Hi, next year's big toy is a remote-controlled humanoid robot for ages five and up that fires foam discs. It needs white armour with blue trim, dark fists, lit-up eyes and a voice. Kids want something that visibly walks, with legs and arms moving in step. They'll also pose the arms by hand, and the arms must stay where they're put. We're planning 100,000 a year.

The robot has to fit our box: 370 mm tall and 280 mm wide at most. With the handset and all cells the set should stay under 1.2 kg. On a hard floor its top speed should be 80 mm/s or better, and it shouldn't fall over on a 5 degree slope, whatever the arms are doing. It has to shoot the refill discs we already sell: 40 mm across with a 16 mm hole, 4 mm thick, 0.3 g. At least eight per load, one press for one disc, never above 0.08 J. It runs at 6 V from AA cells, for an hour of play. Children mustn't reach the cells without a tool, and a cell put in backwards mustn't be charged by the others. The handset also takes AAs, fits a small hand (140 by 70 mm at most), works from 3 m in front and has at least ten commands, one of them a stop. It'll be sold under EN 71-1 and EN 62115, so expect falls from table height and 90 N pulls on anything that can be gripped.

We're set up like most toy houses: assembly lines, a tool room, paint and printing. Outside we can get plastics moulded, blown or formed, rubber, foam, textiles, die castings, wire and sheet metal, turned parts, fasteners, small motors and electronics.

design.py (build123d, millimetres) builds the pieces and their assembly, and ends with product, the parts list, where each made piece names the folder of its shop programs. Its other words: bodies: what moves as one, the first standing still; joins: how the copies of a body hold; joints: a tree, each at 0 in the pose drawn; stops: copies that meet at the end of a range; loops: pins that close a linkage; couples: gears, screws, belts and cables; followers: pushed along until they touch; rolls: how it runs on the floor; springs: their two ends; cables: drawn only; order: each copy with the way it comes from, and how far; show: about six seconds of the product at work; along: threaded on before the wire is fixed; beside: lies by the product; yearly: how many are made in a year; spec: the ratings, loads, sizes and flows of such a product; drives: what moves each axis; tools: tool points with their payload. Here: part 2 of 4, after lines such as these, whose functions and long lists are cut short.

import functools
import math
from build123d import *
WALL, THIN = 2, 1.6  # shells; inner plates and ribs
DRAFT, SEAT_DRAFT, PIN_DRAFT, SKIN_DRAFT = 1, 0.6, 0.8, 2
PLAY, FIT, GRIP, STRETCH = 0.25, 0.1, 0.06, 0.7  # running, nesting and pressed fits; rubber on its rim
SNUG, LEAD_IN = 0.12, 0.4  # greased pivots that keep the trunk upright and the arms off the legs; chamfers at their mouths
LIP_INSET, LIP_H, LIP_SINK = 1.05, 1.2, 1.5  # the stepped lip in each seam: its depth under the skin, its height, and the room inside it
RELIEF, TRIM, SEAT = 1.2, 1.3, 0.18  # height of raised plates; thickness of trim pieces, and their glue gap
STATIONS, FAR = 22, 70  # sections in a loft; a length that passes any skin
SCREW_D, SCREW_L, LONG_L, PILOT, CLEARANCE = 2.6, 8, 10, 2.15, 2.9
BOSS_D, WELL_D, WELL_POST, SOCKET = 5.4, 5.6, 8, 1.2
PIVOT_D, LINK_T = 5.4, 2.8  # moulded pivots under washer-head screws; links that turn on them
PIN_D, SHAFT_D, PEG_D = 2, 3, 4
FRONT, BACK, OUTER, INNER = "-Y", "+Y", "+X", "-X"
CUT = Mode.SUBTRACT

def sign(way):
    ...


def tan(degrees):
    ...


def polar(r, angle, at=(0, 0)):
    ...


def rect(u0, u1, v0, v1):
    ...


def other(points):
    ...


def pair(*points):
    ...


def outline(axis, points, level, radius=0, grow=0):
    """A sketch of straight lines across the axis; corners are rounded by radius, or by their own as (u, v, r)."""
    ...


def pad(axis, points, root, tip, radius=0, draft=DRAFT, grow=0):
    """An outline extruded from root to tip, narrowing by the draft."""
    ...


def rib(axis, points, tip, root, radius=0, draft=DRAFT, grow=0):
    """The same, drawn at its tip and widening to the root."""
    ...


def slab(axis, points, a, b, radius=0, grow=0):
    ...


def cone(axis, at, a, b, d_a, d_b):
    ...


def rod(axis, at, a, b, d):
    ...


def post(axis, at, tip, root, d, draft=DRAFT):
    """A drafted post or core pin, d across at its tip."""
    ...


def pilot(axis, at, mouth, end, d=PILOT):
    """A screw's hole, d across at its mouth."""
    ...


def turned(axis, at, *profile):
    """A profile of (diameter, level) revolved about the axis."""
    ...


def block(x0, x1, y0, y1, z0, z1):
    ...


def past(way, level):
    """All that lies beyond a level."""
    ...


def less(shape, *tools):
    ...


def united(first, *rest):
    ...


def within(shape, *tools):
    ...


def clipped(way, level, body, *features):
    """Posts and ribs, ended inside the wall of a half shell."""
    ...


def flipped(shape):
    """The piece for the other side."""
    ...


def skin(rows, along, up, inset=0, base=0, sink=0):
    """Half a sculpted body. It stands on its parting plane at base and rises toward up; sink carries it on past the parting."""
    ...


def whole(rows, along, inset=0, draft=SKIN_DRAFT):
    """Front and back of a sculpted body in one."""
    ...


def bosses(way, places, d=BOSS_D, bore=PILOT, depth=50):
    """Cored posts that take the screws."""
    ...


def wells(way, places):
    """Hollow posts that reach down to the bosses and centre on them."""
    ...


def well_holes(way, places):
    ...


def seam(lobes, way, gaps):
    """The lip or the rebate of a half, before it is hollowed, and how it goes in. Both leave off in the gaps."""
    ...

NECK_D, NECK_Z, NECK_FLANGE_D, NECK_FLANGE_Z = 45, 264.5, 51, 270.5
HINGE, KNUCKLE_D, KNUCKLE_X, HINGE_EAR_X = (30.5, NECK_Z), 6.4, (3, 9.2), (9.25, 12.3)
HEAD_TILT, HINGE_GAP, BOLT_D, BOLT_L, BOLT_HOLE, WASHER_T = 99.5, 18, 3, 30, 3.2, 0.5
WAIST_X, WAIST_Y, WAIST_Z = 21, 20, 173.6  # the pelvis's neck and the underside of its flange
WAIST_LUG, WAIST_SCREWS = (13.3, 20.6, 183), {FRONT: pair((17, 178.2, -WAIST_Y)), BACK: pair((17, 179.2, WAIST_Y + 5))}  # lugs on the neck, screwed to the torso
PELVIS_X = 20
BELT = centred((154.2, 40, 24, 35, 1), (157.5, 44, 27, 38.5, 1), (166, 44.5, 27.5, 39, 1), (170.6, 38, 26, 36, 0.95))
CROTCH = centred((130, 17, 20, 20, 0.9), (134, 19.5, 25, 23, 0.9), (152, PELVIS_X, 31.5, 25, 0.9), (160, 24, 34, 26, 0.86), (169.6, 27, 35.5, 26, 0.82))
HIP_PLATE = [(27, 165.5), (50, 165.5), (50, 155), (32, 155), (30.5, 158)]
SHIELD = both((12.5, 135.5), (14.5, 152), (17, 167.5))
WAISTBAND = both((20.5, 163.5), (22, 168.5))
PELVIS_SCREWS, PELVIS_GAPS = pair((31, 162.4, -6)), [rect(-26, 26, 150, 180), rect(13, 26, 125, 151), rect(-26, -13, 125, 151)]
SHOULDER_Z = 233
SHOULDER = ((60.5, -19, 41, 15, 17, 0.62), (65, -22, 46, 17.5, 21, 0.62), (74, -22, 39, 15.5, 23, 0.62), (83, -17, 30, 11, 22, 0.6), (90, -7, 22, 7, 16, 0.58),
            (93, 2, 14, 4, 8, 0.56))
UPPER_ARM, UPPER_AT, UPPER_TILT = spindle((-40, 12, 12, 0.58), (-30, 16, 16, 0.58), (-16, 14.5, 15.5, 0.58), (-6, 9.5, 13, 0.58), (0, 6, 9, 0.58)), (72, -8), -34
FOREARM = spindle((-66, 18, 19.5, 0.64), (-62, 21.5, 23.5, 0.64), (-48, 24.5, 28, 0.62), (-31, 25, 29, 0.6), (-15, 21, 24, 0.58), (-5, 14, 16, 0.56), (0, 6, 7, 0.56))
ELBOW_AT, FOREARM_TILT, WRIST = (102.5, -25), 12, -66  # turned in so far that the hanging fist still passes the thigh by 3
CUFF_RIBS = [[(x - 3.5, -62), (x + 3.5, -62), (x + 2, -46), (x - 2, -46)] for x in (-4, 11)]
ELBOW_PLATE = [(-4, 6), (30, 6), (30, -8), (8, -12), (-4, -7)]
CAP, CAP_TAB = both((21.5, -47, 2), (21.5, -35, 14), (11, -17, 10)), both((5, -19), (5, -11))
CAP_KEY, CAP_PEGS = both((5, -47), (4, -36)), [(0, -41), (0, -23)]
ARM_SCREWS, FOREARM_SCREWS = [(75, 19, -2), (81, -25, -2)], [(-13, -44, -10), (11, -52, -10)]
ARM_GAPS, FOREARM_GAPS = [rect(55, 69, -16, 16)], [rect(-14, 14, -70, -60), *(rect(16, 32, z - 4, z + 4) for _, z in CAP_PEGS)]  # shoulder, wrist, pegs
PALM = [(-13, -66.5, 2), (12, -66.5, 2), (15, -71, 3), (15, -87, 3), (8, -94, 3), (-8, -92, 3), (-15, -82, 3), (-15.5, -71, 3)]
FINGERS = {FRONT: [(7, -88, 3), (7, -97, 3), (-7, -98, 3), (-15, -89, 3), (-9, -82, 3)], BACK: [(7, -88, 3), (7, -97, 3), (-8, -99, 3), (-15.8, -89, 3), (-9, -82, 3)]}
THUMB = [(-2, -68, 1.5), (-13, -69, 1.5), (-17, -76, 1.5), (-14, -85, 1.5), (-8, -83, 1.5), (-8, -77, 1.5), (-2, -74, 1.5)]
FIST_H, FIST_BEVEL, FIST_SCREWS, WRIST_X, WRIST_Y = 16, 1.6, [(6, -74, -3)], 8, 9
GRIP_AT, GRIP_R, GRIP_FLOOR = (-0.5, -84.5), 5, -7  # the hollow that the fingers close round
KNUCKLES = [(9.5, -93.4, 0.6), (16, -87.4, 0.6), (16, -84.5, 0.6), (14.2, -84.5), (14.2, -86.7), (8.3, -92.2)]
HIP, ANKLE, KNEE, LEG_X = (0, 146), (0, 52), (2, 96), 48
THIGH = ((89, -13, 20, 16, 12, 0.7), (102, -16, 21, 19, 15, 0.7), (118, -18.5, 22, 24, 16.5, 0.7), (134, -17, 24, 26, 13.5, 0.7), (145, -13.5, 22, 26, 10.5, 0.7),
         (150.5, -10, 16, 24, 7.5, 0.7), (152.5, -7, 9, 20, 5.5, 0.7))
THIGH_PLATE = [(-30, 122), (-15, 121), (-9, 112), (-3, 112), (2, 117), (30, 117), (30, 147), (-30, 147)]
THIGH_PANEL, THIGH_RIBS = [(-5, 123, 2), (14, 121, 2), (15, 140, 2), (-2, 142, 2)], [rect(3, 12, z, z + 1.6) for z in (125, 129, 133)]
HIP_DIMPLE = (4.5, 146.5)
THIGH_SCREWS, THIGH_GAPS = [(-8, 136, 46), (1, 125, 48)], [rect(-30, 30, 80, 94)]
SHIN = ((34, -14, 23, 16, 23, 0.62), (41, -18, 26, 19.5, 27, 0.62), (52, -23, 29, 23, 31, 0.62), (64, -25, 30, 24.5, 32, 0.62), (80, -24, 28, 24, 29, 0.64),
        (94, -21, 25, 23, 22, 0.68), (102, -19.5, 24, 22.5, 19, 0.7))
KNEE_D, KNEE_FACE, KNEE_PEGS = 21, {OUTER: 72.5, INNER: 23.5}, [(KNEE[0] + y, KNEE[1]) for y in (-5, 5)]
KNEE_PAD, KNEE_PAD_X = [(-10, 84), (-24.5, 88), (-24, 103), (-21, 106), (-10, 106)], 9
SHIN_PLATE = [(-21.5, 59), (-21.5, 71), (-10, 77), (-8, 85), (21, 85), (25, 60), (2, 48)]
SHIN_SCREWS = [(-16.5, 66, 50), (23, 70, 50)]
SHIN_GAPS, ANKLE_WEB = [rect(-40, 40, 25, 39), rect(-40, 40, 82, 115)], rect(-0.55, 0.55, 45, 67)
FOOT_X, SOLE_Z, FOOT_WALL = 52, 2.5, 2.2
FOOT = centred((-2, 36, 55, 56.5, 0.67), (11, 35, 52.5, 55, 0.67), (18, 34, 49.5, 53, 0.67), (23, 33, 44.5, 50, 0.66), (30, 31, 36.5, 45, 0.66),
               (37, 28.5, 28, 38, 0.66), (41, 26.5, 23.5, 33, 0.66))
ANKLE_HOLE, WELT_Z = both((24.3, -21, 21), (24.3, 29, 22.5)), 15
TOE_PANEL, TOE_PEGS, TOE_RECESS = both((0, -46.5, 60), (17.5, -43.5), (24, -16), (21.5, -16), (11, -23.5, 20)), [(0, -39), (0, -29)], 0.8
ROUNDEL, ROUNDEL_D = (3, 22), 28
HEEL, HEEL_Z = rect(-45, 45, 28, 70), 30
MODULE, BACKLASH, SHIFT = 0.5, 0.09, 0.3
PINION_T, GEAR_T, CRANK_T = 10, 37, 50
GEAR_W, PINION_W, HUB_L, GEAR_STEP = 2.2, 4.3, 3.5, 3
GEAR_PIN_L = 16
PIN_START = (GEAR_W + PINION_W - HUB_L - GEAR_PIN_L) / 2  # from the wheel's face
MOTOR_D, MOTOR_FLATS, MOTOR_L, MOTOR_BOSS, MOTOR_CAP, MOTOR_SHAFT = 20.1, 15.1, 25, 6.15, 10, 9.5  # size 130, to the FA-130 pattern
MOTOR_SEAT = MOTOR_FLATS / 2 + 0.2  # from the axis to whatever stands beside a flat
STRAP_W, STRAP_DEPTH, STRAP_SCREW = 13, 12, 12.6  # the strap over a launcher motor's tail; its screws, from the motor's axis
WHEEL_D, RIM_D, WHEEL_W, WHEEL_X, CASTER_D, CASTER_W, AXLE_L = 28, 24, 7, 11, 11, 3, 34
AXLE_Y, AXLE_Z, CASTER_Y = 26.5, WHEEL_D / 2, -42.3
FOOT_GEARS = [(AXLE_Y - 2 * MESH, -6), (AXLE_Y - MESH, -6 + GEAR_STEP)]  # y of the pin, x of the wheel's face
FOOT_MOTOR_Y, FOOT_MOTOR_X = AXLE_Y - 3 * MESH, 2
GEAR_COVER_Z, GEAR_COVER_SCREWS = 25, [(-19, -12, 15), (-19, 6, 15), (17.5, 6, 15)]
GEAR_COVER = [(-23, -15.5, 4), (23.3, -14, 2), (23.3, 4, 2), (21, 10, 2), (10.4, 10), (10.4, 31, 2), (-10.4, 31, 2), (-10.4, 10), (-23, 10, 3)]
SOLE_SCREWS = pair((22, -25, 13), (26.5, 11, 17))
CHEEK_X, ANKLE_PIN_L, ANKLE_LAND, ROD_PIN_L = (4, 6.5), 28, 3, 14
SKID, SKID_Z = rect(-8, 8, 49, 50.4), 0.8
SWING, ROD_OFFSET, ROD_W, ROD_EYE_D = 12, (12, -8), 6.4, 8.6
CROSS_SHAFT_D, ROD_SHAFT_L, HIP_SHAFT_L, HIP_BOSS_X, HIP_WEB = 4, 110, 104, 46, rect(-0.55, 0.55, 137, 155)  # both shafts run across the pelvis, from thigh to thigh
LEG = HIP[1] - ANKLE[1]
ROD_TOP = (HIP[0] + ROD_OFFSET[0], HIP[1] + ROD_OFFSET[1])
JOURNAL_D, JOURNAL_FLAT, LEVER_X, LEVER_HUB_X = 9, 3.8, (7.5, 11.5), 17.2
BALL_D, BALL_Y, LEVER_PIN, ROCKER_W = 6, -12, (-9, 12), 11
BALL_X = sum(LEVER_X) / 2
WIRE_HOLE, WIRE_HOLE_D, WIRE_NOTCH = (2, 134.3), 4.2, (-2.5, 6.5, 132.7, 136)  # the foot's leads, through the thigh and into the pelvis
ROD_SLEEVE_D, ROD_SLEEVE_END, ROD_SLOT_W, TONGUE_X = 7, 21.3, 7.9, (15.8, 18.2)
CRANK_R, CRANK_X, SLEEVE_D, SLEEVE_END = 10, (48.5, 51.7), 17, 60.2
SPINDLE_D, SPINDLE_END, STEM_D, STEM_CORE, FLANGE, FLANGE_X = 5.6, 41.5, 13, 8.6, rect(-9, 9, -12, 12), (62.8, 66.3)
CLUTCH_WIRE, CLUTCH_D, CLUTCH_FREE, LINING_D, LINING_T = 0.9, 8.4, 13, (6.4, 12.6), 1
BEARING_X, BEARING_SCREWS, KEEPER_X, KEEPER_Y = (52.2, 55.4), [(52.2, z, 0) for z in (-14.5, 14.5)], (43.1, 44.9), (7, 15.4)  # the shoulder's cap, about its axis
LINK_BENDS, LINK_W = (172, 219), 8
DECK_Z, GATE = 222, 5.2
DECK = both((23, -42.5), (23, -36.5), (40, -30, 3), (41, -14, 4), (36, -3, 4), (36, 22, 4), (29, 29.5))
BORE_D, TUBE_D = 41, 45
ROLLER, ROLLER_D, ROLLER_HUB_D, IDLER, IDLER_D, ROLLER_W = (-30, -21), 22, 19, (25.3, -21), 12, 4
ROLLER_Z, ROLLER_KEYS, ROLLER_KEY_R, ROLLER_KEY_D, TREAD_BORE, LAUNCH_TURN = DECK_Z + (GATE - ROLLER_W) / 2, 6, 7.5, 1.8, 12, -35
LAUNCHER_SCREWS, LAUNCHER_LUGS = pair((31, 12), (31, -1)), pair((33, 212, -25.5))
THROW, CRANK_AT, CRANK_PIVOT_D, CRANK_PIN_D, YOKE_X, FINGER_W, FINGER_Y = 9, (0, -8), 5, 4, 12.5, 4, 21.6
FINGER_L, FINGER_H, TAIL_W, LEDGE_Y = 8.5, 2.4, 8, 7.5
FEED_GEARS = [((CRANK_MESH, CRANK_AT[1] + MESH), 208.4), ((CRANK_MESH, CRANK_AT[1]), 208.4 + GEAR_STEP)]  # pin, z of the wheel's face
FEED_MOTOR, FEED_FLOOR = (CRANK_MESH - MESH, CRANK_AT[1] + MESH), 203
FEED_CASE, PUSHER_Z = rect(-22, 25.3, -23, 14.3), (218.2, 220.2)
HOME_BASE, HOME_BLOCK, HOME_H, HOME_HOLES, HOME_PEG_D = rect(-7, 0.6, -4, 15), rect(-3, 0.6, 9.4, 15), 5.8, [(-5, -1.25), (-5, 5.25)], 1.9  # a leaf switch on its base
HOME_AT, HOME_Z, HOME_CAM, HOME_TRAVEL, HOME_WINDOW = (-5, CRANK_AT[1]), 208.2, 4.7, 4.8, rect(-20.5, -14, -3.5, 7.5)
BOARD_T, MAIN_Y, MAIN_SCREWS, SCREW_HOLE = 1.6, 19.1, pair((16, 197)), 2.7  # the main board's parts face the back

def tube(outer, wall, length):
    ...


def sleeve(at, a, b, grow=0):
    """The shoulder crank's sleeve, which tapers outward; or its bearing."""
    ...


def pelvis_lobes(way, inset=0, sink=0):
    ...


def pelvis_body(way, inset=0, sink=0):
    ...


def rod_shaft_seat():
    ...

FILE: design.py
def pelvis_notches(way):
    """Bearings for the hips, and notches for the leads; in the back also the slots for the rod shaft."""
    y0, y1, z0, z1 = WIRE_NOTCH
    notches = [rod("X", HIP, -23, 23, JOURNAL_D + SNUG), *(rib("Y", rect(t * 14, t * 23, z0, z1 + (way == BACK)), y1 if way == BACK else y0, 0) for t in (1, -1))]
    if way == BACK:
        notches += [rib("Y", rect(-23, 23, ROD_TOP[1] - CROSS_SHAFT_D / 2, ROD_TOP[1] + CROSS_SHAFT_D / 2), ROD_TOP[0], 0, 0, DRAFT, FIT / 2), rod_shaft_seat()]
    return notches


def waist_lugs(way):
    x0, x1, top = WAIST_LUG
    return [slab("Y", [(t * x0, WAIST_Z), (t * x1, WAIST_Z), (t * x1, top, 3), (t * x0, top, 3)], sign(way) * (WAIST_Y - WALL), sign(way) * WAIST_Y) for t in (1, -1)]


def lug_ways(way):
    """Room for the core to leave the lugs."""
    x0, x1, top = WAIST_LUG
    return [rib("Y", rect(t * x0, t * x1, WAIST_Z + THIN - PLAY, top), sign(way) * (WAIST_Y - WALL), 0) for t in (1, -1)]


def waist_holes(way):
    """Screws go through the front lugs into the chest, and through the torso's back into the rear ones."""
    inside = sign(way) * (WAIST_Y - WALL)
    return [rod("Y", p, p[2], inside, CLEARANCE) if way == FRONT else pilot("Y", p, p[2], inside) for p in WAIST_SCREWS[way]]


def waist_flanges(way):
    return [pad("Y", rect(t * (WAIST_X - 0.7), t * (WAIST_X + 3), WAIST_Z, WAIST_Z + THIN + 0.2), 0, sign(way) * 14) for t in (1, -1)]


def pelvis_half(way):
    with BuildPart() as half:
        add(pelvis_body(way))
        add(within(skin(BELT, "Z", way, -RELIEF), *(pad("Y", shape, 0, 40 * sign(way)) for shape in (HIP_PLATE, other(HIP_PLATE)))))
        if way == FRONT:
            add(within(skin(CROTCH, "Z", way, -0.8), pad("Y", SHIELD, 0, -45)))
            add(within(skin(CROTCH, "Z", way, -1.4), pad("Y", WAISTBAND, -20, -45)))
        add(waist_flanges(way))
        add(**seam(pelvis_lobes, way, PELVIS_GAPS))
        add(pelvis_body(way, WALL, LIP_SINK), mode=CUT)
        add(lug_ways(way), mode=CUT)
        add(waist_lugs(way))
    return half.part


def make_pelvis_front():
    face, at = BALL_Y - LINK_T / 2 - 0.2, (0, HIP[1])
    pivot = united(post("Y", at, face, -45, PIVOT_D + 1.8), rod("Y", at, face, face + LINK_T + 0.4, PIVOT_D))
    web = rib("Y", rect(-0.7, 0.7, 128, HIP[1] + 10), face - 0.4, -40, 0, SEAT_DRAFT)
    tongues = [less(rib("Y", rect(*(t * x for x in TONGUE_X), ROD_TOP[1] - 1.45, ROD_TOP[1] + 1.25), ROD_TOP[0] - 1, -35, 0, SEAT_DRAFT), rod_shaft_seat()) for t in (1, -1)]
    with BuildPart() as front:
        add(pelvis_half(FRONT))
        add(clipped(FRONT, 0, pelvis_body(FRONT, WALL / 2, 1), *bosses(FRONT, PELVIS_SCREWS), less(united(pivot, web), pilot("Y", at, face + LINK_T + 0.4, -45))))
        add(clipped(FRONT, 0, pelvis_body(FRONT, WALL / 2, 1), *tongues))  # they close the rod shaft's slots, beside the hips' stops
        add(pelvis_notches(FRONT) + waist_holes(FRONT), mode=CUT)
    return front.part


def make_pelvis_back():
    seats = [rib("Y", rect(t * (PELVIS_X - 4.2), t * (PELVIS_X - 1.8), ROD_TOP[1] - 4, ROD_TOP[1] + 4), ROD_TOP[0] - 4, 30) for t in (1, -1)]  # of the rod shaft
    with BuildPart() as back:
        add(pelvis_half(BACK))
        add(clipped(BACK, 0, pelvis_body(BACK, WALL / 2, 1), *wells(BACK, PELVIS_SCREWS), *seats))
        add([post("Y", p, p[2], WAIST_Y, BOSS_D) for p in WAIST_SCREWS[BACK]])
        add(pelvis_notches(BACK) + waist_holes(BACK) + well_holes(BACK, PELVIS_SCREWS), mode=CUT)
    return back.part


# ================================================================ arms
UPPER = Pos(UPPER_AT[0], 0, UPPER_AT[1]) * Rot(0, UPPER_TILT, 0)
ELBOW = Pos(ELBOW_AT[0], 0, ELBOW_AT[1]) * Rot(0, FOREARM_TILT, 0)
ALL_ARM_SCREWS = ARM_SCREWS + [(p.X, p.Z, level) for x, z, level in FOREARM_SCREWS for p in [(ELBOW * Pos(x, 0, z)).position]]
ALL_ARM_GAPS = ARM_GAPS + [[(p.X, p.Z) for x, z in gap for p in [(ELBOW * Pos(x, 0, z)).position]] for gap in FOREARM_GAPS]


def arm_lobes(way, inset=0, sink=0):
    return [UPPER * skin(UPPER_ARM, "Z", way, inset, 0, sink), skin(SHOULDER, "X", way, inset, 0, sink), ELBOW * skin(FOREARM, "Z", way, inset, 0, sink)]


@functools.cache
def arm_body(way, inset=0, sink=0):
    return united(*arm_lobes(way, inset, sink))


def arm_notches(way):
    s = sign(way)
    wrist = rib("Y", rect(-WRIST_X, WRIST_X, WRIST - 2, WRIST + 2.6), s * (WRIST_Y + FIT), 0, 0, DRAFT, FIT)
    pegs = [rod("X", p, 18, 30, PEG_D + 2 * FIT) for p in CAP_PEGS]
    seat = turned("X", (0, 0), (0, 58), (STEM_D + FIT, 58), (STEM_D + FIT, FLANGE_X[0] - 1), (STEM_D + FIT + 3, FLANGE_X[0] + 0.5), (0, FLANGE_X[0] + 0.5))
    return [seat, *(ELBOW * n for n in [wrist, *pegs])]


def arm_half(way):
    s, x, z = sign(way), FLANGE_X[1] + FIT + 0.05, FLANGE[2][1] + 0.2
    socket = rib("Y", [(61.5, z), (x, z), (x, -z), (61.5, -z), (61.5, -z - THIN), (x + THIN, -z - THIN), (x + THIN, z + THIN), (61.5, z + THIN)], 0, s * 25, 0, SEAT_DRAFT)
    plates = [pad("Y", ELBOW_PLATE, 0, 35 * s)] + [pad("Y", shape, 8 * s, 35 * s, 1.2) for shape in (CUFF_RIBS if way == FRONT else CUFF_RIBS[:1])]
    with BuildPart() as half:
        add(arm_body(way))
        add([ELBOW * p for p in within(skin(FOREARM, "Z", way, -RELIEF), *plates)])
        add(**seam(arm_lobes, way, ALL_ARM_GAPS))
        add(arm_body(way, WALL, LIP_SINK), mode=CUT)
        add(clipped(way, 0, arm_body(way, WALL / 2, 1), socket, *(bosses if way == FRONT else wells)(way, ALL_ARM_SCREWS)))
        add(arm_notches(way) + (well_holes(way, ALL_ARM_SCREWS) if way == BACK else []), mode=CUT)
    return half.part


@functools.cache
def make_left_arm_front():
    return arm_half(FRONT)


@functools.cache
def make_left_arm_back():
    return arm_half(BACK)


def make_right_arm_front():
    return flipped(make_left_arm_front())


def make_right_arm_back():
    return flipped(make_left_arm_back())


def cap_body(inset):
    return whole(FOREARM, "Z", -0.3 - THIN + inset)


def make_arm_cap():
    """Drawn about the elbow, along the forearm."""
    with BuildPart() as cap:
        add(within(cap_body(0), pad("X", CAP, 5, 35)))
        add(within(cap_body(-0.9), pad("X", CAP_TAB, 12, 35), pad("X", CAP_KEY, 15, 35, 0, DRAFT, -0.6)))
        add(cap_body(THIN), mode=CUT)
        add(within(cap_body(THIN / 2), *(post("X", p, 22, 35, PEG_D - 0.1) for p in CAP_PEGS)))
    return cap.part


def chamfered(points, way, height, inset):
    """A block of the fist, with drafted sides and a bevel round the top; or the room inside it."""
    s, low = sign(way), height - FIST_BEVEL
    if inset:
        return pad("Y", [p[:2] for p in points], -s, s * (height - inset), 0, SKIN_DRAFT, -inset)
    return united(pad("Y", points, 0, s * low, 0, SKIN_DRAFT), pad("Y", points, s * low, s * height, 0, 38, -low * tan(SKIN_DRAFT)))


@functools.cache
def fist_body(way, inset=0):
    s = sign(way)
    wrist = pad("Y", rect(-WRIST_X, WRIST_X, WRIST - 6, WRIST + 4.4 + 2 * inset), 0, s * (WRIST_Y - inset), 0, DRAFT, -inset)
    return united(chamfered(PALM, way, FIST_H, inset), chamfered(FINGERS[way], way, FIST_H - 1, 1.4 * inset), wrist)


def knuckle_groove(way):
    return less(slab("Y", rect(-25, 7.5, -105, -85), 0, sign(way)), slab("Y", [p[:2] for p in FINGERS[way]], -2, 2, 0, -1.5), slab("Y", PALM, -2, 2))


def grip_hollow(grow=0):
    return rib("Y", [polar(GRIP_R, a, GRIP_AT) for a in range(0, 360, 60)], GRIP_FLOOR + grow, -FIST_H + 1.5 if grow else -FIST_H - 3, 1, SKIN_DRAFT, grow)


def fist_half(way):
    s = sign(way)
    with BuildPart() as half:
        add(fist_body(way))
        add(pad("Y", rect(-WRIST_X - 2.5, WRIST_X + 2.5, WRIST + 2.4, WRIST + 4.4), 0, s * (WRIST_Y - 1)))  # flange inside the forearm
        add(pad("Y", KNUCKLES, 0, s * (FIST_H - FIST_BEVEL - 0.4), 0, DRAFT))
        if way == FRONT:
            add(pad("Y", THUMB, 0, s * (FIST_H + 1.5), 0, SKIN_DRAFT))
        add(fist_body(way, WALL), mode=CUT)
        add([less(p, past(way, s * (FIST_H - 1))) for p in (bosses if way == FRONT else wells)(way, FIST_SCREWS)])
        if way == FRONT:
            add(grip_hollow(THIN))
        add([knuckle_groove(way), *(well_holes(way, FIST_SCREWS) if way == BACK else [grip_hollow()])], mode=CUT)
    return half.part


@functools.cache
def make_left_fist_front():
    return fist_half(FRONT)


@functools.cache
def make_left_fist_back():
    return fist_half(BACK)


def make_right_fist_front():
    return flipped(make_left_fist_front())


def make_right_fist_back():
    return flipped(make_left_fist_back())


# ---- shoulder: the spindle's wide stem carries the arm in the crank's sleeve. A spring draws its end against a rubber washer there, as a clutch
STEM_END, CRANK_PIN_END = CRANK_X[1] + LINING_T, CRANK_X[0] - LINK_T - 0.4


def stem(a, b, grow=0):
    return cone("X", (0, 0), a, b, *(STEM_D + grow - 2 * (FLANGE_X[0] - x) * tan(SEAT_DRAFT) for x in (a, b)))


def spindle_cores(grow=0):
    return [post("X", (0, 0), SPINDLE_END + 9 - grow, FLANGE_X[1], 2.6 + 2 * grow), post("X", (0, 0), STEM_END + 2.4 - grow, FLANGE_X[1], STEM_CORE - 0.2 + 2 * grow)]


def make_shoulder_spindle():
    with BuildPart() as spindle_:
        add([pad("X", FLANGE, *FLANGE_X, 3.5), stem(STEM_END, FLANGE_X[0])])
        fillet([e for e in spindle_.edges().filter_by(GeomType.CIRCLE) if abs(e.radius - STEM_D / 2) < 0.01], 0.7)
        add(post("X", (0, 0), SPINDLE_END, STEM_END, SPINDLE_D))
        add([pilot("X", (0, 0), SPINDLE_END, SPINDLE_END + 7.5), *spindle_cores()], mode=CUT)
    return spindle_.part


def make_shoulder_crank():
    pin, web = (CRANK_R, 0), (CRANK_X[0] + 0.2, CRANK_X[1])
    with BuildPart() as crank:
        add([rod("X", (0, 0), *web, SLEEVE_D + 4), rod("X", pin, *web, PIVOT_D + 3)])
        add([rod("X", (0, 0), CRANK_X[0], CRANK_X[1], CLUTCH_D + 1), sleeve((0, 0), CRANK_X[1], SLEEVE_END)])
        add(turned("X", pin, (0, CRANK_PIN_END), (PIVOT_D - 2 * LEAD_IN, CRANK_PIN_END), (PIVOT_D, CRANK_PIN_END + LEAD_IN), (PIVOT_D, CRANK_X[1]), (0, CRANK_X[1])))
        add([post("X", (0, 0), SPINDLE_END, CRANK_X[1], SPINDLE_D + PLAY), stem(CRANK_X[1], SLEEVE_END, SNUG), pilot("X", pin, CRANK_PIN_END, web[0] + 1)], mode=CUT)
        add(cone("X", (0, 0), SLEEVE_END - LEAD_IN, SLEEVE_END, STEM_D, STEM_D + 2 * LEAD_IN), mode=CUT)
    return crank.part


def bearing_room():
    """Under the cap: for the sleeve, and for the crank with its link."""
    return [sleeve((0, 0), 50, 60, SNUG), rib("Y", rect(KEEPER_X[1], BEARING_X[0], -4.6, 4.6), KEEPER_Y[1], 0), rib("Y", rect(42, KEEPER_X[1], -4.6, 4.6), KEEPER_Y[0], 0)]


def make_shoulder_cap():
    """Holds the arm in the chest; its finger keeps the link on the crank's pin."""
    reach = SLEEVE_D / 2 + 2.6
    with BuildPart() as cap:
        add([pad("Y", rect(*BEARING_X, -reach, reach), 0, reach), pad("Y", rect(KEEPER_X[0], BEARING_X[0] + 2.4, -4.5, 4.5), 0, KEEPER_Y[1] + THIN)])
        for x, z, _ in BEARING_SCREWS:
            add([rod("Y", (x, z), 0, THIN, 2 * (BEARING_X[1] - x)), slab("Y", rect(*BEARING_X, 0, z), 0, THIN)])
        add([*bearing_room(), *(rod("Y", p, 0, THIN, CLEARANCE) for p in BEARING_SCREWS)], mode=CUT)
    return cap.part


def make_clutch_washer():
    return tube(LINING_D[1], (LINING_D[1] - LINING_D[0]) / 2, LINING_T)


CLUTCH_L = CRANK_X[0] - SPINDLE_END


def make_clutch_spring():
    return tube(CLUTCH_D, CLUTCH_WIRE, CLUTCH_L)


# ---- links from the hips to the shoulders
LINK_LOW, LINK_HIGH = (HIP[0] + LEVER_PIN[0], HIP[1] + LEVER_PIN[1]), (CRANK_R, SHOULDER_Z)
LINK_X = (LEVER_X[1] + 0.2, CRANK_X[0] - LINK_T)


def link_face(shift=0):
    return [(LINK_X[0] + shift, 140), (LINK_X[0] + shift, LINK_BENDS[0]), (LINK_X[1] + shift, LINK_BENDS[1]), (LINK_X[1] + shift, 250)]


@functools.cache
def make_left_arm_link():
    side = [(p[0] + s * LINK_W / 2, p[1]) for p, s in ((LINK_LOW, -1), (LINK_LOW, 1), (LINK_HIGH, 1), (LINK_HIGH, -1))]
    with BuildPart() as link:
        add([slab("X", side, 0, 60), *(rod("X", p, 0, 60, PIVOT_D + 3.6) for p in (LINK_LOW, LINK_HIGH))])
        add(slab("Y", link_face() + link_face(LINK_T)[::-1], -30, 30), mode=Mode.INTERSECT)
        add([rod("X", p, 0, 60, PIVOT_D + 0.2) for p in (LINK_LOW, LINK_HIGH)], mode=CUT)
    return link.part


def make_right_arm_link():
    return flipped(make_left_arm_link())


def journal(a, b, grow=0):
    """The hip journal, tapered and with a flat at its end."""
    taper = 2 * tan(SEAT_DRAFT)
    flat = slab("Y", [(0, HIP[1] + JOURNAL_FLAT + grow - LEVER_HUB_X * taper / 2), (LEVER_HUB_X, HIP[1] + JOURNAL_FLAT + grow), (LEVER_HUB_X, 160), (0, 160)], -9, 9)
    return less(cone("X", HIP, a, b, *(JOURNAL_D + 2 * grow - (PELVIS_X - x) * taper for x in (a, b))), flat)


@functools.cache
def make_left_hip_lever():
    y, z = HIP
    neck = [(BALL_Y, 2), (BALL_Y + 1.8, 2), (BALL_Y + 3.8, 4)]
    arm = [(y + u, z + v) for u, v in [(0, -5.8), *((u, -v) for u, v in neck[::-1]), *neck, (BALL_Y + 3.8, LEVER_PIN[1]), (LEVER_PIN[0] + 2.5, LEVER_PIN[1] + 2.5), (3.5, 4.5)]]
    with BuildPart() as lever:
        extrude(outline("X", arm, LEVER_X[0]), LEVER_X[1] - LEVER_X[0], dir=(1, 0, 0))
        add([post("X", HIP, LEVER_HUB_X, BALL_X, JOURNAL_D + 3.4), rod("X", HIP, LEVER_X[0], BALL_X, JOURNAL_D + 3.4), rod("X", LINK_LOW, *LEVER_X, PIVOT_D + 2.6)])
        add(rod("X", LINK_LOW, LEVER_X[1], LEVER_X[1] + LINK_T + 0.4, PIVOT_D))
        with Locations(Location((BALL_X, y + BALL_Y, z), (0, 90, 0))):
            Sphere(BALL_D / 2)
        add([journal(0, LEVER_HUB_X, FIT / 2), pilot("X", LINK_LOW, LEVER_X[1] + LINK_T + 0.4, LEVER_X[0])], mode=CUT)
    return lever.part


def make_right_hip_lever():
    return flipped(make_left_hip_lever())


def make_rocker():
    """A see-saw with an eye over each lever's ball: one leg goes forward as the other goes back."""
    with BuildPart() as rocker:
        with BuildSketch():
            SlotOverall(2 * BALL_X + ROCKER_W + 1, ROCKER_W)
            Circle((PIVOT_D + SNUG) / 2, mode=CUT)
            with Locations(*pair((BALL_X + 0.15, 0))):
                SlotOverall(BALL_D + 1, BALL_D + SNUG, mode=CUT)
        extrude(amount=LINK_T)
        chamfer([e for wire in rocker.faces().sort_by(Axis.Z)[-1].inner_wires() if len(wire.edges()) > 1 for e in wire.edges()], LEAD_IN)
    return rocker.part


# ================================================================ legs
def thigh_body(way, inset=0, sink=0):
    return skin(THIGH, "Z", way, inset, LEG_X, sink)


def thigh_lobes(way, inset):
    return [thigh_body(way, inset)]


def thigh_notch(way):
    return rib("X", rect(-10, 17.6, 85, 92), LEG_X + sign(way) * 9, LEG_X)


def rod_shaft_path(width, a, b, grow=0):
    """The arc that the rod's sleeve sweeps in the thigh, as it is at a; it widens toward b."""
    r, middle = math.hypot(*ROD_OFFSET), math.degrees(math.atan2(ROD_OFFSET[1], ROD_OFFSET[0]))
    half = SWING + math.degrees(math.asin((ROD_SLEEVE_D / 2 - FIT) / r))
    inner, outer = ([(*polar(r + s * width / 2, middle + t * half, HIP), 0.3 if abs(t) == 1 and grow else 0) for t in (-1, -0.5, 0, 0.5, 1)] for s in (-1, 1))
    return rib("X", inner + outer[::-1], a, b, 0, DRAFT, grow)


def thigh_windows(way):
    """Holes for the knee's pegs; on the inner side also the hip shaft's bore and the rod's slot, whose ends stop the swing.
    The foot's plug passes that slot (7.9 by 13) while the leg is open, and its leads slip through a neck into a hole of their own."""
    holes = [rod("X", p, LEG_X + 5 * sign(way), LEG_X + 30 * sign(way), PEG_D + 2 * FIT) for p in KNEE_PEGS]
    if way == INNER:
        neck = rib("X", [polar(1, a, at) for at in (WIRE_HOLE, (8, ROD_TOP[1] + 1.5)) for a in ((131, 311) if at == WIRE_HOLE else (311, 131))], 32, 15)
        holes += [united(rod_shaft_path(ROD_SLOT_W, 33, 15), neck, post("X", WIRE_HOLE, 32, 15, WIRE_HOLE_D)), post("X", HIP, 27, 0, CROSS_SHAFT_D + FIT, SEAT_DRAFT)]
    return holes


def hip_boss():
    """It takes the hip shaft's end, so that the leg can't splay."""
    end = HIP_SHAFT_L / 2 + PLAY
    boss = united(post("X", HIP, HIP_BOSS_X, FAR, CROSS_SHAFT_D + 2.8), rib("X", HIP_WEB, LEG_X + 0.5, FAR, 0, SEAT_DRAFT))
    return less(boss, post("X", HIP, end, HIP_BOSS_X, CROSS_SHAFT_D + FIT, SEAT_DRAFT), pilot("X", HIP, end, FAR, CROSS_SHAFT_D - 0.8),
                cone("X", HIP, HIP_BOSS_X, HIP_BOSS_X + LEAD_IN, CROSS_SHAFT_D + 1, CROSS_SHAFT_D + FIT))


def thigh_half(way):
    s = sign(way)
    with BuildPart() as half:
        add(thigh_body(way))
        add(within(thigh_body(way, -RELIEF), pad("X", THIGH_PLATE, LEG_X, LEG_X + 30 * s)))
        if way == OUTER:
            add(less(within(thigh_body(way, -2.4), pad("X", THIGH_PANEL, LEG_X + 5, LEG_X + 30))[0], *(rib("X", r, LEG_X + 5, LEG_X + 30) for r in THIGH_RIBS)))
            add(less(post("X", HIP_DIMPLE, LEG_X + 5, LEG_X + 30, 6), thigh_body(way, 0.6, 1)), mode=CUT)
        add(**seam(thigh_lobes, way, THIGH_GAPS))
        add(thigh_body(way, WALL, LIP_SINK), mode=CUT)
        add(clipped(way, LEG_X, thigh_body(way, WALL / 2, 1), *(bosses if way == OUTER else wells)(way, THIGH_SCREWS)))
        if way == OUTER:  # a rib that keeps the rod shaft in
            add(within(thigh_body(way, WALL / 2, 1), rod_shaft_path(1.2, ROD_SHAFT_L / 2 + PLAY, 70)))
            add(clipped(way, LEG_X, thigh_body(way, WALL / 2, 1), hip_boss()))
        else:  # the hip journal, and a rim round the slot
            pads = post("X", HIP, PELVIS_X + 0.3, 28, JOURNAL_D + 2), rod_shaft_path(ROD_SLOT_W, PELVIS_X + 0.8, 33, THIN)
            add([*(less(p, thigh_body(way, WALL / 2, 1)) for p in pads), journal(LEVER_X[0], 22)])
        add([thigh_notch(way), *thigh_windows(way)] + (well_holes(way, THIGH_SCREWS) if way == INNER else []), mode=CUT)
    return half.part


@functools.cache
def make_left_thigh_outer():
    return thigh_half(OUTER)


@functools.cache
def make_left_thigh_inner():
    return thigh_half(INNER)


def make_right_thigh_outer():
    return flipped(make_left_thigh_outer())


def make_right_thigh_inner():
    return flipped(make_left_thigh_inner())


def shin_lobes(way, inset):
    return [skin(SHIN, "Z", way, inset, LEG_X)]


@functools.cache
def shin_body(way, inset=0, sink=0):
    s, face = sign(way), KNEE_FACE[way] - sign(way) * inset
    d = KNEE_D - 2 * inset
    drum = turned("X", KNEE, (0, LEG_X), (d + 4, LEG_X), (d + 2.4, face - 1.5 * s), (d, face), (0, face))
    knee_pad = pad("X", KNEE_PAD, LEG_X, LEG_X + (KNEE_PAD_X - inset) * s, 0, 3, -inset)
    return united(skin(SHIN, "Z", way, inset, LEG_X, sink), drum, knee_pad)


def shin_notches(way):
    """The mouth for the thigh, and the open lower end."""
    return [thigh_body(way, -0.3, 0.5), rib("X", [(-11, 30), (20.5, 30), (20.5, 37), (-11, 37)], LEG_X + (16 if way == OUTER else -9), LEG_X, 0)]

ANKLE_FACE = {way: FOOT_X + sign(way) * (CHEEK_X[1] + PLAY + 0.15) for way in (OUTER, INNER)}


def ankle_seat(way):
    """The ankle pin comes in from the inner side; its knurl bites in a short straight land."""
    face = ANKLE_FACE[way]
    if way == OUTER:
        return pilot("X", ANKLE, face, 85, SHAFT_D + 0.16)
    return united(rod("X", ANKLE, face, face - ANKLE_LAND, SHAFT_D - GRIP / 2), post("X", ANKLE, face - ANKLE_LAND, 15, SHAFT_D + PLAY, PIN_DRAFT))


def shin_half(way):
    s, face = sign(way), KNEE_FACE[way]
    cheek = ANKLE_FACE[way]
    ankle_boss = less(united(post("X", ANKLE, cheek, cheek + 40 * s, SHAFT_D + 3.8), rib("X", ANKLE_WEB, cheek + 0.3 * s, cheek + 40 * s, 0, SEAT_DRAFT)), ankle_seat(way))
    with BuildPart() as half:
        add(shin_body(way))
        add(within(skin(SHIN, "Z", way, -RELIEF, LEG_X), pad("X", SHIN_PLATE, LEG_X + 4 * s, LEG_X + 40 * s)))
        add(turned("X", KNEE, (15, face + s), (14, face - 0.8 * s), (9.5, face - 0.8 * s), (8.5, face + s)), mode=CUT)  # ring in the knee boss
        add(**seam(shin_lobes, way, SHIN_GAPS))
        add(shin_body(way, WALL, LIP_SINK), mode=CUT)
        add(shin_notches(way), mode=CUT)
        add(clipped(way, LEG_X, shin_body(way, WALL / 2, 1), ankle_boss, *(bosses if way == OUTER else wells)(way, SHIN_SCREWS)))
        add([post("X", p, LEG_X + (10 if way == OUTER else -14), face - 1.4 * s, PEG_D - 0.1) for p in KNEE_PEGS])  # they lock the knee
        add([less(rib("X", rect(y - 0.55, y + 0.55, z - 5.5, z + 5.5), LEG_X + 9 * s, face - 1.4 * s), thigh_body(way, -0.3, 0.5)) for y, z in KNEE_PEGS])  # their webs
        if way == INNER:
            add([ankle_seat(way), *well_holes(way, SHIN_SCREWS)], mode=CUT)
    return half.part


@functools.cache
def make_left_shin_outer():
    return shin_half(OUTER)


@functools.cache
def make_left_shin_inner():
    return shin_half(INNER)


def make_right_shin_outer():
    return flipped(make_left_shin_outer())


def make_right_shin_inner():
    return flipped(make_left_shin_inner())


def rod_bores(grow=0):
    mouth = ROD_SLEEVE_END - FOOT_X
    return [post("X", (0, 0), LINK_T / 2, mouth, CROSS_SHAFT_D + FIT + grow, SEAT_DRAFT), rod("X", (0, -LEG), -CHEEK_X[0], CHEEK_X[0], SHAFT_D + SNUG + grow)]


def make_leg_rod():
    """With the leg it makes a parallelogram, which keeps the trunk upright. Its sleeve ends in the thigh's slot, in plain view, and leads the rod shaft to its eye."""
    hub, mouth = CHEEK_X[0] - 0.35, ROD_SLEEVE_END - FOOT_X
    with BuildPart() as bar:
        with BuildSketch(Plane.YZ):
            with Locations((0, -LEG / 2)):
                SlotCenterToCenter(LEG, ROD_W, rotation=90)
            Circle(ROD_EYE_D / 2)
        extrude(amount=LINK_T / 2, both=True)
        add([slab("Y", [(0, -LEG), (s * (hub - 0.2), -LEG), (s * (hub - 0.2), -22), (0, -8)], -THIN / 2, THIN / 2) for s in (1, -1)])  # against buckling
        add([post("X", (0, -LEG), s * hub, 0, SHAFT_D + 3) for s in (1, -1)])
        add(post("X", (0, 0), mouth, 0, ROD_SLEEVE_D, SEAT_DRAFT))
        add([*rod_bores(), cone("X", (0, 0), mouth, mouth + LEAD_IN, CROSS_SHAFT_D + 1.4, CROSS_SHAFT_D + 0.6)], mode=CUT)
    return bar.part


# ================================================================ feet, drawn about their middle on the floor
def foot_body(inset=0):
    return whole(FOOT, "Z", inset, 0)


def foot_windows():
    return [rib("Z", ANKLE_HOLE, 33, 45), *(post("Z", p, z, 45, PEG_D - 0.2) for p, z in zip(TOE_PEGS, (21, 29)))]


@functools.cache
def make_left_foot_cover():
    holders = [rib("Z", rect(s * 7.6, s * 10.2, CASTER_Y - 2.5, CASTER_Y + 2.5), CASTER_D / 2 + PIN_D / 2 + 0.15, 45) for s in (1, -1)]
    ring = less(cone("X", ROUNDEL, 22, 42, ROUNDEL_D - 5, ROUNDEL_D - 6), cone("X", ROUNDEL, 22, 42, ROUNDEL_D - 11, ROUNDEL_D - 10))
    with BuildPart() as cover:
        add(foot_body())
        add(within(foot_body(-0.8), slab("Z", rect(-60, 60, -70, 70), 0, WELT_Z)))
        add(within(foot_body(-1.7), pad("Z", HEEL, 0, HEEL_Z)))
        add(within(foot_body(-1.4), cone("X", ROUNDEL, 22, 42, ROUNDEL_D + 3, ROUNDEL_D - 1)))
        add(within(foot_body(-2), ring, cone("X", ROUNDEL, 22, 42, 10, 9)))
        add(less(rib("Z", TOE_PANEL, 16, 45, 0, DRAFT, FIT), foot_body(TOE_RECESS)), mode=CUT)
        add([foot_body(FOOT_WALL), past("-Z", SOLE_Z)], mode=CUT)
        add(within(foot_body(1.5), *bosses("+Z", SOLE_SCREWS), *holders))
        add(foot_windows(), mode=CUT)
    return cover.part


def make_right_foot_cover():
    return flipped(make_left_foot_cover())


def make_toe_panel():
    with BuildPart() as panel:
        add(within(foot_body(TOE_RECESS - PLAY - TRIM), slab("Z", TOE_PANEL, 16, 45)))
        add(foot_body(TOE_RECESS - PLAY), mode=CUT)
        add(within(foot_body(), *(post("Z", p, z, 45, PEG_D - 0.25) for p, z in zip(TOE_PEGS, (23, 31)))))
    return panel.part


def pin_seats():
    """Each gear pin's two seats, as (y, x of the gear's end, way outward)."""
    return [(y, end + s * PLAY, s) for y, x in FOOT_GEARS for end, s in ((x - HUB_L, -1), (x + GEAR_W + PINION_W, 1))]


def axle_seats(y):
    return [rect(s * 7.6, s * (WHEEL_X - 0.4), y - 2.5, y + 2.5) for s in (1, -1)]


def sole_windows():
    """Those of the front wheels are open toward the toe."""
    spans = (AXLE_Y - 11.2, AXLE_Y + 11.2), (-FAR, CASTER_Y + CASTER_D / 2 + 0.5)
    slots = [rect(s * (WHEEL_X - 0.2), s * (WHEEL_X + WHEEL_W + 0.7), *span) for s in (1, -1) for span in spans]
    return [slab("Z", slot, SOLE_Z, SOLE_Z + THIN) for slot in slots]


def make_sole():
    """The lower half of the gearbox too. All its screws go in from below, so that it drops out with motor and gears."""
    top, seat, y = SOLE_Z + THIN / 2, AXLE_Z + PIN_D / 2, FOOT_MOTOR_Y
    rear = FOOT_MOTOR_X + MOTOR_L

    def slot(y, z, a, b, d):
        return united(rod("X", (y, z), a, b, d), block(a, b, y - d / 2, y + d / 2, z, z + 9))

    with BuildPart() as sole:
        add(within(foot_body(FOOT_WALL + 0.2), slab("Z", rect(-60, 60, -70, 70), SOLE_Z, SOLE_Z + THIN)))
        add([rib("Z", rect(x + s * 0.12, x + s * 3.75, gy - 2.2, gy + 2.2), seat, top) for gy, x, s in pin_seats()])
        add([rib("Z", r, seat, top) for r in axle_seats(AXLE_Y)] + [rib("Z", r, CASTER_D / 2 + PIN_D / 2, top) for r in axle_seats(CASTER_Y)])
        add([rib("Z", rect(x0, x1, y - 7, y + 7), AXLE_Z + 2.5, top) for x0, x1 in ((FOOT_MOTOR_X - 1.6, FOOT_MOTOR_X - 0.2), (rear + 0.2, rear + 1.6))])
        add([rib("Z", rect(13, 21, y + s * (MOTOR_SEAT + 0.15), y + s * (MOTOR_SEAT + 1.4)), AXLE_Z + 2.5, top) for s in (1, -1)])
        add([less(w, past("-Z", top)) for w in wells("-Z", SOLE_SCREWS + GEAR_COVER_SCREWS)])
        add(rib("Z", SKID, SKID_Z, top))  # keeps it from tipping backward
        add([slot(gy, AXLE_Z, x - s, x + s * 2.85, PIN_D + FIT) for gy, x, s in pin_seats()], mode=CUT)
        add([slot(AXLE_Y, AXLE_Z, -WHEEL_X, WHEEL_X, PIN_D + 0.2), slot(CASTER_Y, CASTER_D / 2, -WHEEL_X, WHEEL_X, PIN_D + 0.2)], mode=CUT)
        add([slot(y, AXLE_Z, 0, FOOT_MOTOR_X, MOTOR_BOSS + FIT), slot(y, AXLE_Z, rear, rear + 2, MOTOR_CAP + FIT)], mode=CUT)
        add([block(FOOT_MOTOR_X, rear, y - 4, y + 4, AXLE_Z - MOTOR_D / 2 - FIT, AXLE_Z), *sole_windows(), *well_holes("-Z", SOLE_SCREWS + GEAR_COVER_SCREWS)], mode=CUT)
    return sole.part


ROD_FOOT = (ANKLE[0] + ROD_OFFSET[0], ANKLE[1] + ROD_OFFSET[1])


def cheek_holes():
    return [rod("X", ANKLE, -60, 60, SHAFT_D + 0.2), rod("X", ROD_FOOT, -60, 60, SHAFT_D - GRIP)]


def make_gear_cover():
    """Holds motor, pins and axle down, and carries the ankle."""
    top, seat = GEAR_COVER_Z + THIN, AXLE_Z + PIN_D / 2 + 0.1
    side = [(-7, top - 1), (ROD_FOOT[0] + 3.8, top - 1), (ROD_FOOT[0] + 3.4, ROD_FOOT[1] + 3, 3), (2, ANKLE[1] + 4.6, 4), (-4.2, ANKLE[1] + 3.4, 3)]
    with BuildPart() as cover:
        extrude(outline("Z", GEAR_COVER, GEAR_COVER_Z), THIN, dir=(0, 0, 1))
        add([rib("Z", rect(x + s * 0.4, x + s * 2.6, y - 1.8, y + 1.8), seat, top - 1) for y, x, s in pin_seats()])
        add([rib("Z", r, seat + 0.05, top - 1, 0, DRAFT, -0.4) for r in axle_seats(AXLE_Y)])
        add([slab("Z", rect(x, x + 1.3, FOOT_MOTOR_Y - 4, FOOT_MOTOR_Y + 4), AXLE_Z + MOTOR_D / 2 + 0.05, top - 1) for x in (6, 21)])
        for s in (1, -1):
            add(within(pad("Z", rect(s * (CHEEK_X[0] - 0.25), s * (CHEEK_X[1] + 0.25), -20, 30), top - 1, 60), slab("X", side, -10, 10)))
        add([less(b, past("+Z", top - 1)) for b in bosses("+Z", GEAR_COVER_SCREWS)])
        add(cheek_holes(), mode=CUT)
    return cover.part


# ================================================================ gears and wheels
def teeth(count, level):
    """The sketch of an involute spur gear, 20 degrees; pinions are shifted out, and their wheels in."""
    shift, alpha = SHIFT if count == PINION_T else -SHIFT, math.radians(20)
    r = MODULE * count / 2
    base, tip, root = r * math.cos(alpha), r + MODULE * (1 + shift), r - MODULE * (1.25 - shift)
    start = max(base, root)

    def flank(radius, k, side):
        roll = math.acos(base / max(radius, base))
        half = (math.pi / 2 + 2 * shift * math.tan(alpha) - BACKLASH / 2 / MODULE) / count + math.tan(alpha) - alpha - math.tan(roll) + roll
        return (*polar(radius, 360 * k / count + side * math.degrees(half)), level)

    edges = []
    for k in range(count):
        edges += [Edge.make_three_point_arc(*(flank(radius, k, s) for radius in (start, (start + tip) / 2, tip))) for s in (-1, 1)]
        edges += [Edge.make_line(flank(tip, k, -1), flank(tip, k, 1)), Edge.make_line(flank(root, k, 1), flank(root, k + 1, -1))]
        if root < start:
            edges += [Edge.make_line(flank(root, k, s), flank(start, k, s)) for s in (-1, 1)]
    return Face(Wire(edges))


def driving(angle, line, count):
    """The angle of the pinion that meshes with a wheel at that angle; line is the direction from the pinion to the wheel."""
    return line + (line + 180 + 180 / count - angle) * count / PINION_T


def make_motor_pinion():
    with BuildPart() as pinion:
        extrude(teeth(PINION_T, 0), PINION_W, dir=(0, 0, 1))
        add(rod("Z", (0, 0), 0, PINION_W, PIN_D - GRIP), mode=CUT)
    return pinion.part


def make_cluster_gear():
    with BuildPart() as gear:
        extrude(teeth(GEAR_T, 0), GEAR_W, dir=(0, 0, 1))
        extrude(teeth(PINION_T, GEAR_W), PINION_W, dir=(0, 0, 1))
        add(post("Z", (0, 0), -HUB_L, 0, 3.9))
        add([rod("Z", (0, 0), -HUB_L, GEAR_W + PINION_W, PIN_D + 0.16), cone("Z", (0, 0), -HUB_L, -1, PIN_D + 0.4, PIN_D + 0.16)], mode=CUT)
    return gear.part


def make_axle_gear():
    with BuildPart() as gear:
        extrude(teeth(GEAR_T, 0), GEAR_STEP, dir=(0, 0, 1))
        add(post("Z", (0, 0), 7, 0, 5))
        add(rod("Z", (0, 0), 0, 7, PIN_D - GRIP), mode=CUT)
    return gear.part


def wheel(d, flange):
    with BuildPart() as hub:
        add(turned("Z", (0, 0), (0, 0), (5, 0), (5.2, WHEEL_W - THIN), (d - 3.2, WHEEL_W - THIN), (d - 3, 0.4), (d - 0.16, 0.4), (d, WHEEL_W - 1),
                   (d + flange, WHEEL_W - 1), (d + flange, WHEEL_W), (0, WHEEL_W)))
        add(rod("Z", (0, 0), 0, AXLE_L / 2 - WHEEL_X, PIN_D - GRIP), mode=CUT)
    return hub.part


def make_wheel():
    return wheel(RIM_D, 1.6)


def make_front_wheel():
    """Small and narrow, so that it stands far forward in the toe."""
    with BuildPart() as caster:
        add(turned("Z", (0, 0), (0, 0), (5, 0), (5, 0.4), (CASTER_D, 0.4), (CASTER_D, CASTER_W), (5.2, CASTER_W), (5, WHEEL_W), (0, WHEEL_W)))
        add(rod("Z", (0, 0), 0, AXLE_L / 2 - WHEEL_X, PIN_D - GRIP), mode=CUT)
    return caster.part


def ring(inside, outside, a, b):
    with BuildPart() as tyre:
        with BuildSketch(Plane.XY.offset(a)):
            Circle(outside / 2)
            Circle(inside / 2, mode=CUT)
        extrude(amount=b - a)
        fillet(tyre.edges().filter_by(GeomType.CIRCLE).group_by(SortBy.RADIUS)[-1], 0.6)
    return tyre.part


def make_tyre():
    return ring(RIM_D - STRETCH, WHEEL_D, 0.5, WHEEL_W - 1)


def steel_pin(d, length, point=None):
    with BuildPart() as pin:
        Cylinder(d / 2, length)
        chamfer(pin.edges().filter_by(GeomType.CIRCLE), point or d / 10)
    return pin.part


def make_axle():
    return steel_pin(PIN_D, AXLE_L)


def make_ankle_pin():
    return steel_pin(SHAFT_D, ANKLE_PIN_L)


def make_rod_pin():
    return steel_pin(SHAFT_D, ROD_PIN_L)


def make_hip_shaft():
    return steel_pin(CROSS_SHAFT_D, HIP_SHAFT_L, 0.15)  # tumbled; the lead-ins are in the bores


def make_rod_shaft():
    return steel_pin(CROSS_SHAFT_D, ROD_SHAFT_L, 0.15)


# ================================================================ launcher
DECK_LOW, ROOF = DECK_Z - THIN, DECK_Z + GATE
CRANK_LEVEL = FEED_GEARS[1][1] + GEAR_STEP
LAUNCH_SEAT = Pos(*ROLLER, ROOF + THIN) * Rot(0, 0, LAUNCH_TURN)  # each motor's face, with its tail toward +Z and its flats toward X
FEED_SEAT = Pos(*FEED_MOTOR, FEED_FLOOR) * Rot(180, 0, 0)
STRAP_Z, STRAP_SCREWS = MOTOR_L - STRAP_DEPTH, pair((STRAP_SCREW, 0))


def motor_cradle():
    """Two posts for the strap, each tied to a rib that stands beside one of the motor's flats."""
    ribs = [rib("Z", rect(s * (MOTOR_SEAT + 0.2), s * (MOTOR_SEAT + 1.4), -4.5, 4.5), STRAP_Z - 0.4, -1) for s in (1, -1)]
    webs = [rib("Z", rect(s * (MOTOR_SEAT + 1), s * STRAP_SCREW, -0.6, 0.6), STRAP_Z - 0.5, -1) for s in (1, -1)]
    return [*ribs, *webs, *(post("Z", p, STRAP_Z, -1, BOSS_D) for p in STRAP_SCREWS)]


def motor_holes():
    return [rod("Z", (0, 0), -THIN, 0, MOTOR_BOSS + FIT), *(pilot("Z", p, STRAP_Z, 0.5) for p in STRAP_SCREWS)]


def strap_room():
    return rib("Z", rect(-MOTOR_SEAT, MOTOR_SEAT, -STRAP_W, STRAP_W), MOTOR_L, STRAP_Z)


def make_motor_strap():
    """It bears on the motor's tail and centres its boss. The shaft's end stays free for the anvil, on which pinion and roller are pressed."""
    side = MOTOR_SEAT + THIN + 0.25
    with BuildPart() as strap:
        add(pad("Z", rect(-side, side, -STRAP_W / 2 - 0.25, STRAP_W / 2 + 0.25), STRAP_Z, MOTOR_L + THIN))
        with BuildSketch(Plane.XY.offset(STRAP_Z)):
            SlotCenterToCenter(2 * STRAP_SCREW, BOSS_D + 0.6)
            with Locations(*STRAP_SCREWS):
                Circle(CLEARANCE / 2, mode=CUT)
        extrude(amount=THIN)
        add([strap_room(), rod("Z", (0, 0), MOTOR_L, MOTOR_L + THIN, MOTOR_CAP + 2 * FIT)], mode=CUT)
    return strap.part


def feed_pin_seats(grow=0):
    """Case and deck shut the gears' pins in between them."""
    return [rod("Z", at, z + PIN_START - grow, z + PIN_START + GEAR_PIN_L + FIT + grow, PIN_D + FIT + 2 * grow) for at, z in FEED_GEARS]


def make_deck():
    with BuildPart() as deck:
        extrude(outline("Z", DECK, DECK_LOW), THIN, dir=(0, 0, 1))
        add([slab("Z", rect(s * (YOKE_X + PLAY), s * (YOKE_X + 2), -19, 8), PUSHER_Z[0] + 0.1, DECK_LOW) for s in (1, -1)])  # the pusher's guides
        add([post("Z", at, z + GEAR_W + PINION_W + PLAY, DECK_LOW, 4.3) for at, z in FEED_GEARS])
        add(feed_pin_seats(), mode=CUT)
        add(slab("Z", rect(-FINGER_W / 2, FINGER_W / 2, FINGER_Y - 2 * THROW, FINGER_Y + FINGER_L), DECK_LOW, DECK_Z, 0, PLAY), mode=CUT)
        add([rod("Z", p, DECK_LOW, DECK_Z, d) for p, d in [(ROLLER, 4), (IDLER, PEG_D + FIT)] + [(p, CLEARANCE) for p in LAUNCHER_SCREWS]], mode=CUT)
    return deck.part


HINGE_EAR = [(17, ROOF + 1), (29.5, ROOF + 1), (30.6, 252), (HINGE[0] + KNUCKLE_D / 2 - 0.3, HINGE[1] - 2), (HINGE[0] + KNUCKLE_D / 2, HINGE[1]),
             (HINGE[0] + KNUCKLE_D / 2 - 0.3, HINGE[1] + KNUCKLE_D / 2, 2.2), (26, HINGE[1] + KNUCKLE_D / 2, 1), (24, 262), (17, 262)]


def magazine_bore():
    return post("Z", (0, 0), ROOF, NECK_Z + 1, BORE_D, SEAT_DRAFT)


def hinge_ear_blank(side):
    return rib("Z", rect(side * (HINGE_EAR_X[0] + 0.1), side * (HINGE_EAR_X[1] - 0.1), 10, 40), 268, ROOF)


def hinge_holes():
    return [rod("X", HINGE, 7 * s, 80 * s, BOLT_HOLE) for s in (1, -1)]  # a bolt, a wave washer and a lock nut press the ears onto the knuckles: the head stays where it is put


def make_magazine():
    top = ROOF + THIN
    rails = [rib("Z", rect(s * (BORE_D / 2 - FIT), s * (BORE_D / 2 + 1.3), a, b), DECK_Z, ROOF) for s in (1, -1) for a, b in ((-42, -31), (-11, 0.5))]
    heel = less(post("Z", (0, 0), DECK_Z, ROOF, BORE_D + 3), post("Z", (0, 0), ROOF, DECK_Z - 1, BORE_D), past(FRONT, 0), rib("Z", rect(-2.6, 2.6, 0, 30), ROOF, DECK_Z - 1))
    with BuildPart() as magazine:
        extrude(outline("Z", DECK, ROOF), THIN, dir=(0, 0, 1))
        add(post("Z", (0, 0), NECK_Z, top, TUBE_D - 0.45))
        add([heel, *rails, post("Z", IDLER, DECK_LOW + 0.2, ROOF, PEG_D - 0.15)])
        add([shape for s in (1, -1) for shape in within(hinge_ear_blank(s), slab("X", HINGE_EAR, -20, 20))])
        add([LAUNCH_SEAT * shape for shape in (slab("Z", rect(-STRAP_SCREW - 3.6, 0, -5.6, 5.6), -THIN, 0, 3), *motor_cradle())])
        add([post("Z", p, DECK_Z, ROOF, BOSS_D) for p in LAUNCHER_SCREWS])
        add([pilot("Z", p, DECK_Z, top) for p in LAUNCHER_SCREWS], mode=CUT)
        add([magazine_bore(), *hinge_holes(), *(LAUNCH_SEAT * hole for hole in motor_holes())], mode=CUT)
    return magazine.part


def feed_room():
    return rib("Z", FEED_CASE, FEED_FLOOR + THIN, DECK_LOW, 5)


def crank_cores(grow=0):
    step = CRANK_LEVEL - HUB_L - THIN
    return [pilot("Z", CRANK_AT, FEED_FLOOR, step + grow, CRANK_PIVOT_D - 0.4 + 2 * grow), pilot("Z", CRANK_AT, step, PUSHER_Z[0] - WALL + grow, 2.2 + 2 * grow)]


def board_pilots():
    return [pilot("Y", p, MAIN_Y - BOARD_T, 10) for p in MAIN_SCREWS]


def tail_notch():
    return block(-TAIL_W / 2 - PLAY, TAIL_W / 2 + PLAY, 12, 18, PUSHER_Z[0] - FIT, DECK_LOW)


def make_feed_case():
    """It also carries the main board, and its lugs are screwed to the chest."""
    floor, wall, board_y, shoulder = FEED_FLOOR + THIN, FEED_CASE[2][1], MAIN_Y - BOARD_T, CRANK_LEVEL - HUB_L - FIT
    pegs = [(HOME_AT[0] + x, HOME_AT[1] + y) for x, y in HOME_HOLES]
    with BuildPart() as case:
        add(rib("Z", FEED_CASE, FEED_FLOOR, DECK_LOW, 5, DRAFT, THIN - 0.1))
        extrude(outline("Z", rect(-37, 37, -29, 16), DECK_LOW, 3), THIN, dir=(0, 0, -1))
        add([rib("Z", rect(x - 0.6, x + 0.6, wall + 1, board_y - 0.25), FEED_FLOOR + 4, DECK_LOW) for x in (-14, 14)])  # in front of the board
        add(feed_room(), mode=CUT)
        add([post("Z", at, z - HUB_L - FIT, floor - 1, 4.3) for at, z in FEED_GEARS] + [post("Z", FEED_GEARS[0][0], FEED_FLOOR - 2.4, FEED_FLOOR, 4.3)])
        add([post("Z", CRANK_AT, shoulder, floor - 1, CRANK_PIVOT_D + 2.6), post("Z", CRANK_AT, PUSHER_Z[0] - 0.3, shoulder, CRANK_PIVOT_D - 0.15, SEAT_DRAFT)])
        add([rib("Z", rect(x - 0.6, x + 0.6, LEDGE_Y, wall + 1), PUSHER_Z[0] - FIT, floor - 1, 0, SEAT_DRAFT) for x in (-2.5, 2.5)])  # the pusher's tail never leaves these
        add([shape for p in pegs for shape in (post("Z", p, HOME_Z, floor - 1, 3.6), rod("Z", p, HOME_Z, HOME_Z + 4, HOME_PEG_D))])  # the home switch is glued on these
        add([FEED_SEAT * shape for shape in motor_cradle()])
        for x, z in MAIN_SCREWS:
            add([rib("Z", rect(x - 3.8, x + 3.8, 11, 12.8), z - 3.8, FEED_FLOOR + 1), post("Y", (x, z), board_y, 12, BOSS_D)])
        for x, z, y in LAUNCHER_LUGS:
            lug = [(x - 3.5, DECK_LOW - 1), (x - 3.3, z - 3), (x - 1.55, z - 3), (x - 1.45, z + 1.45, 1.3), (x + 1.45, z + 1.45, 1.3), (x + 1.55, z - 3), (x + 3.3, z - 3), (x + 3.5, DECK_LOW - 1)]
            add(within(slab("Y", lug, y - 1, y + 3), rib("Z", rect(-40, 40, y + 0.04, y + WALL - 0.04), z - 3, DECK_LOW, 0, SEAT_DRAFT)))
        add([*feed_pin_seats(), *crank_cores(), *(FEED_SEAT * hole for hole in motor_holes()), *board_pilots(), tail_notch()], mode=CUT)
        add([slab("Z", HOME_WINDOW, FEED_FLOOR, floor, 1), *(rod("Z", p, DECK_LOW - THIN, DECK_LOW, CLEARANCE) for p in [*LAUNCHER_SCREWS, ROLLER])], mode=CUT)
    return case.part
